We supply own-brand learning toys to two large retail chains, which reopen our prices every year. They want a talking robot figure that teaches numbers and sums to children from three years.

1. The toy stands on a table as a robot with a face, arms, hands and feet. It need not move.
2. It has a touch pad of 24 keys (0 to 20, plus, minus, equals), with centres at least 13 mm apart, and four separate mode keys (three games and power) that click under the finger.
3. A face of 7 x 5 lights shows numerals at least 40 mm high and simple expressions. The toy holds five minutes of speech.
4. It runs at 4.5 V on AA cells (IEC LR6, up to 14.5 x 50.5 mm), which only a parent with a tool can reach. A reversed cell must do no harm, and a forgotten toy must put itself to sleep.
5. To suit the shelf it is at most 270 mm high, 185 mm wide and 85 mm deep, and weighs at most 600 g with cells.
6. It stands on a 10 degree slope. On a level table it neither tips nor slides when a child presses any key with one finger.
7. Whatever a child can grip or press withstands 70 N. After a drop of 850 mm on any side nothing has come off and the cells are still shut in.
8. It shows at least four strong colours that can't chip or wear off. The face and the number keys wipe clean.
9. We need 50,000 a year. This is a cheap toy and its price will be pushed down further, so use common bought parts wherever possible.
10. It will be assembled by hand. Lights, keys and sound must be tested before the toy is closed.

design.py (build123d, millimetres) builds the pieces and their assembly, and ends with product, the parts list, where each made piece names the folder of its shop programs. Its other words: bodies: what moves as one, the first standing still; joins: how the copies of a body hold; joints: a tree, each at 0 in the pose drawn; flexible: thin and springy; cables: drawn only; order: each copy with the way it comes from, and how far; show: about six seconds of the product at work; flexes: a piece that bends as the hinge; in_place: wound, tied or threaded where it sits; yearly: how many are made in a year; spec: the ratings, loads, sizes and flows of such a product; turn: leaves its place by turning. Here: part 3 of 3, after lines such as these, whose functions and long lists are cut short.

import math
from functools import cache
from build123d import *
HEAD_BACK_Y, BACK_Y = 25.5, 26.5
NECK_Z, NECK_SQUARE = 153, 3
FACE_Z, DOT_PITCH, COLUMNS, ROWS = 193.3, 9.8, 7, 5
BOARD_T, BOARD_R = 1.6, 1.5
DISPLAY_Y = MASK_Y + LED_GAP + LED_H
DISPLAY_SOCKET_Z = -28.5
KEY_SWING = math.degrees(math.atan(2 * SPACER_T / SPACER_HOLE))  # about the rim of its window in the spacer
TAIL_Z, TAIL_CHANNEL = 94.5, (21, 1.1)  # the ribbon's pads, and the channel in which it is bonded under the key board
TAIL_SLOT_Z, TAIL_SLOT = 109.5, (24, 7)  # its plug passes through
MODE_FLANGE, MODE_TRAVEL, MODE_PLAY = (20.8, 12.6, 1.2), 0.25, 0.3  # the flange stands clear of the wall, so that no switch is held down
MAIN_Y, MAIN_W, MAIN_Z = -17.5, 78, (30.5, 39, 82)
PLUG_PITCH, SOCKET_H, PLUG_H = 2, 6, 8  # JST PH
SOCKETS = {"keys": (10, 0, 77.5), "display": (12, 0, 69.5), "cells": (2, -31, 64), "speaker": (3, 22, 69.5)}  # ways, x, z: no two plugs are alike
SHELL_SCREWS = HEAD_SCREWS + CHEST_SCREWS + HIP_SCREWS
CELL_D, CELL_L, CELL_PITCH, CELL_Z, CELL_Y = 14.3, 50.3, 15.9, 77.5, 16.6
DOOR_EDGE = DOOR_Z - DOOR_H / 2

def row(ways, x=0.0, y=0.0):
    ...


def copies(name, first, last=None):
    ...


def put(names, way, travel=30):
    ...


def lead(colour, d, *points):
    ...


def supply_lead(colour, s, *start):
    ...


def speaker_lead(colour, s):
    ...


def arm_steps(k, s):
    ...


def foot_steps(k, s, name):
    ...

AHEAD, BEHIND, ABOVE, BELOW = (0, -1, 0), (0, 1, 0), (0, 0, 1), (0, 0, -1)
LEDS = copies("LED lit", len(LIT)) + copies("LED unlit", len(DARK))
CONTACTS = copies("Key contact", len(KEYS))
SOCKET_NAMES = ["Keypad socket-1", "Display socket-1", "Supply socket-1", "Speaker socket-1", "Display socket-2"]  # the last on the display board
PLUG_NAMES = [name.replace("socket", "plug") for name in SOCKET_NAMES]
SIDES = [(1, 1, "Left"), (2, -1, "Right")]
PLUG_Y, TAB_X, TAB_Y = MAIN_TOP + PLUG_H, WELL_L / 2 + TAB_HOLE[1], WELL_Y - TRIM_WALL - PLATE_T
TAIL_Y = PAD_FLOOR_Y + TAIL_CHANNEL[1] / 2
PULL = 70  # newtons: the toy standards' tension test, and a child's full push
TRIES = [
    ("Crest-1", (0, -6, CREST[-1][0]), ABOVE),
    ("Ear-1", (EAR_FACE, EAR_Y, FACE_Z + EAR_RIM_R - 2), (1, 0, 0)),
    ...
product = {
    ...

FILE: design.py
    # One rail: 4.5 V from three AA cells, 0.55 A at the peaks, by the red and black leads to a resettable fuse and a transistor that blocks a reversed supply.
    # A reversed cell lies on the guard ribs and leaves the circuit open.
    # The rail is never switched: the power key and a timer put controller and voice chip to sleep. The program and the recordings are no part of this design
    # Display: 7 columns through resistors and 5 rows through transistors, 18 mA a lamp, by the 12-way ribbon up the neck.
    # Touch pad: a 4 x 6 matrix of combs on the controller's ports, by the 10-way ribbon. Mode keys: a seventh column, on the main board.
    # Between ties and plugs the four leads have slack to lift the rear shell by 70. Each ribbon is drawn as its single wires
    "cables": [
        *[lead("grey", 1, ((x, PLUG_Y, SOCKETS["keys"][2]), BEHIND), ((x, PLUG_Y + 4.5, SOCKETS["keys"][2] + 6), ABOVE), ((x, MAIN_Y + 2, TAIL_SLOT_Z + 1), AHEAD),
               ((x, TAIL_Y, TAIL_SLOT_Z - TAIL_SLOT[1] / 2), BELOW), ((x, TAIL_Y, TAIL_Z), BELOW)) for x, _ in row(10)],
        *[lead("grey", 1, ((x, PLUG_Y, SOCKETS["display"][2]), BEHIND), ((x, 0, SOCKETS["keys"][2] + 2), ABOVE), ((x, 5.5, NECK_Z + 7), ABOVE), ((x, DISPLAY_Y + BOARD_T + PLUG_H, FACE_Z + DISPLAY_SOCKET_Z), AHEAD)) for x, _ in row(12)],
        speaker_lead("blue", -1),
        speaker_lead("white", 1),
        supply_lead("black", -1, ((-TAB_X, TAB_Y, CELL_Z - CELL_PITCH), AHEAD), ((-35, 2.5, 68), ABOVE), ((-41, 5, 82), (-1, 0.5, 0.3))),
        supply_lead("red", 1, ((TAB_X, TAB_Y, CELL_Z + CELL_PITCH), AHEAD), ((TAB_X - 6, 3.5, CELL_Z + CELL_PITCH), (-1, 0, 0)), ((-39, 4.5, 84), (-1, 0, -0.3))),
    ],
    "order": [
        {"put": ["Front shell-1"]},
        put("Light grid-1", AHEAD, 25),
        put("Face panel-1", AHEAD, 15),
        {"group": "pad", "steps": [{"put": ["Key board-1"]}, *(put(layer, AHEAD, 5) for layer in ("Spacer-1", CONTACTS, "Overlay-1"))]},
        put("@pad", AHEAD, 15),
        put(copies("Mode key", 4), BEHIND, 40),
        put(copies("Mode key pad", 4), BEHIND, 40),
        put("Key frame-1", BEHIND, 40),
        put(copies("Board screw", 7, 8), BEHIND, 35),
        {"group": "display", "steps": [{"put": ["Display board-1"]}, put(LEDS, AHEAD, 10), put(SOCKET_NAMES[4:], BEHIND, 10)]},
        put("@display", BEHIND),
        {"group": "main board", "steps": [{"put": ["Main board-1"]}, put(SOCKET_NAMES[:4], BEHIND, 10), *(put([f"Tactile switch body-{k}", f"Tactile switch button-{k}"], AHEAD, 10) for k in range(1, 5))]},
        put("@main board", BEHIND, 35),
        put(copies("Board screw", 6) + copies("Screw", 9 + len(SHELL_SCREWS), 10 + len(SHELL_SCREWS)), BEHIND, 35),
        put(PLUG_NAMES[:2] + PLUG_NAMES[4:], BEHIND, 25),
        {"group": "crest", "steps": [{"put": ["Crest-1"]}, {"put": ["Crest ribs-1"], "path": [[0, 7, 0], [0, 0, -25]]}]},
        put("@crest", BEHIND, 40),
        put([*copies("Ear", 2), "Left hand-1", "Right hand-1"], BEHIND),
        *[step for k, s, name in SIDES for step in ({"group": f"{name} arm", "steps": arm_steps(k, s)}, put(f"@{name} arm", BEHIND), {"group": f"{name} foot", "steps": foot_steps(k, s, name)}, put(f"@{name} foot", BEHIND, 45))],
        {"group": "minus terminal", "steps": [{"put": ["Terminal plate-1"]}, put("Contact spring-1", (1, 0, 0), 10)]},
        {"group": "lower bridge", "steps": [{"put": ["Bridge plate-1"]}, put("Contact spring-2", (-1, 0, 0), 10)]},
        {"group": "upper bridge", "steps": [{"put": ["Bridge plate-2"]}, put("Contact spring-3", (1, 0, 0), 10)]},
        {"group": "back", "steps": [
            {"put": ["Rear shell-1"]},
            put("Door insert-1", AHEAD),
            *(put(name, BEHIND) for name in ("@minus terminal", "@lower bridge", "@upper bridge", "Terminal plate-2")),
            put([f"Speaker {part}-1" for part in ("basket", "cone", "gasket", "terminals")], AHEAD, 35),
            put("Speaker cushion-1", AHEAD, 35),
            put("Speaker retainer-1", AHEAD, 35),
            put(copies("Screw", 2), AHEAD, 35),
            {"put": copies("Cable tie", 2), "in_place": "tied"},
        ]},
        put(PLUG_NAMES[2:4], BEHIND, 25),  # on the leads of the rear shell, which is held above the front one
        put("@back", BEHIND, 50),
        put(copies("Screw", 9, 8 + len(SHELL_SCREWS)), BEHIND, 50),
        put(copies("Cell", 3), BEHIND),
        {"put": ["Retaining washer-1"], "from": BEHIND, "travel": 10},  # washer and screw go onto the door beforehand, and stay on it
        {"put": ["Battery door-1"], "turn": {"at": [0, BACK_Y, DOOR_EDGE], "axis": [-1, 0, 0], "angle": 20}, "path": [[0, 2, 4], [0, 15, 0]]},
        put("Door screw-1", BEHIND, 15),
    ],
    "show": [
        {"move": {"power key": MODE_TRAVEL}, "seconds": 0.4},
        {"move": {"power key": 0}, "light": True, "seconds": 0.6},
        {"move": {"learn key": MODE_TRAVEL}, "seconds": 0.3},
        {"move": {"learn key": 0, "find key": MODE_TRAVEL}, "seconds": 0.3},
        {"move": {"find key": 0, "sums key": MODE_TRAVEL}, "seconds": 0.3},
        {"move": {"sums key": 0, "key 7": KEY_SWING}, "light": False, "seconds": 0.6},
        {"move": {"key 7": 0, "key plus": KEY_SWING}, "light": True, "seconds": 0.6},
        {"move": {"key plus": 0, "key 5": KEY_SWING}, "light": False, "seconds": 0.6},
        {"move": {"key 5": 0, "key equals": KEY_SWING}, "light": True, "seconds": 0.6},
        {"move": {"key equals": 0, "key 12": KEY_SWING}, "light": False, "seconds": 0.6},
        {"move": {"key 12": 0}, "light": True, "seconds": 1.2},
    ],
    "spec": {
        "size": [152, 76, 254],
        "grams": 520,
        "volts": 4.5,
        "loads": [{"on": name, "newtons": PULL, "way": list(way), "at": list(at)} for name, at, way in TRIES],
    },
}
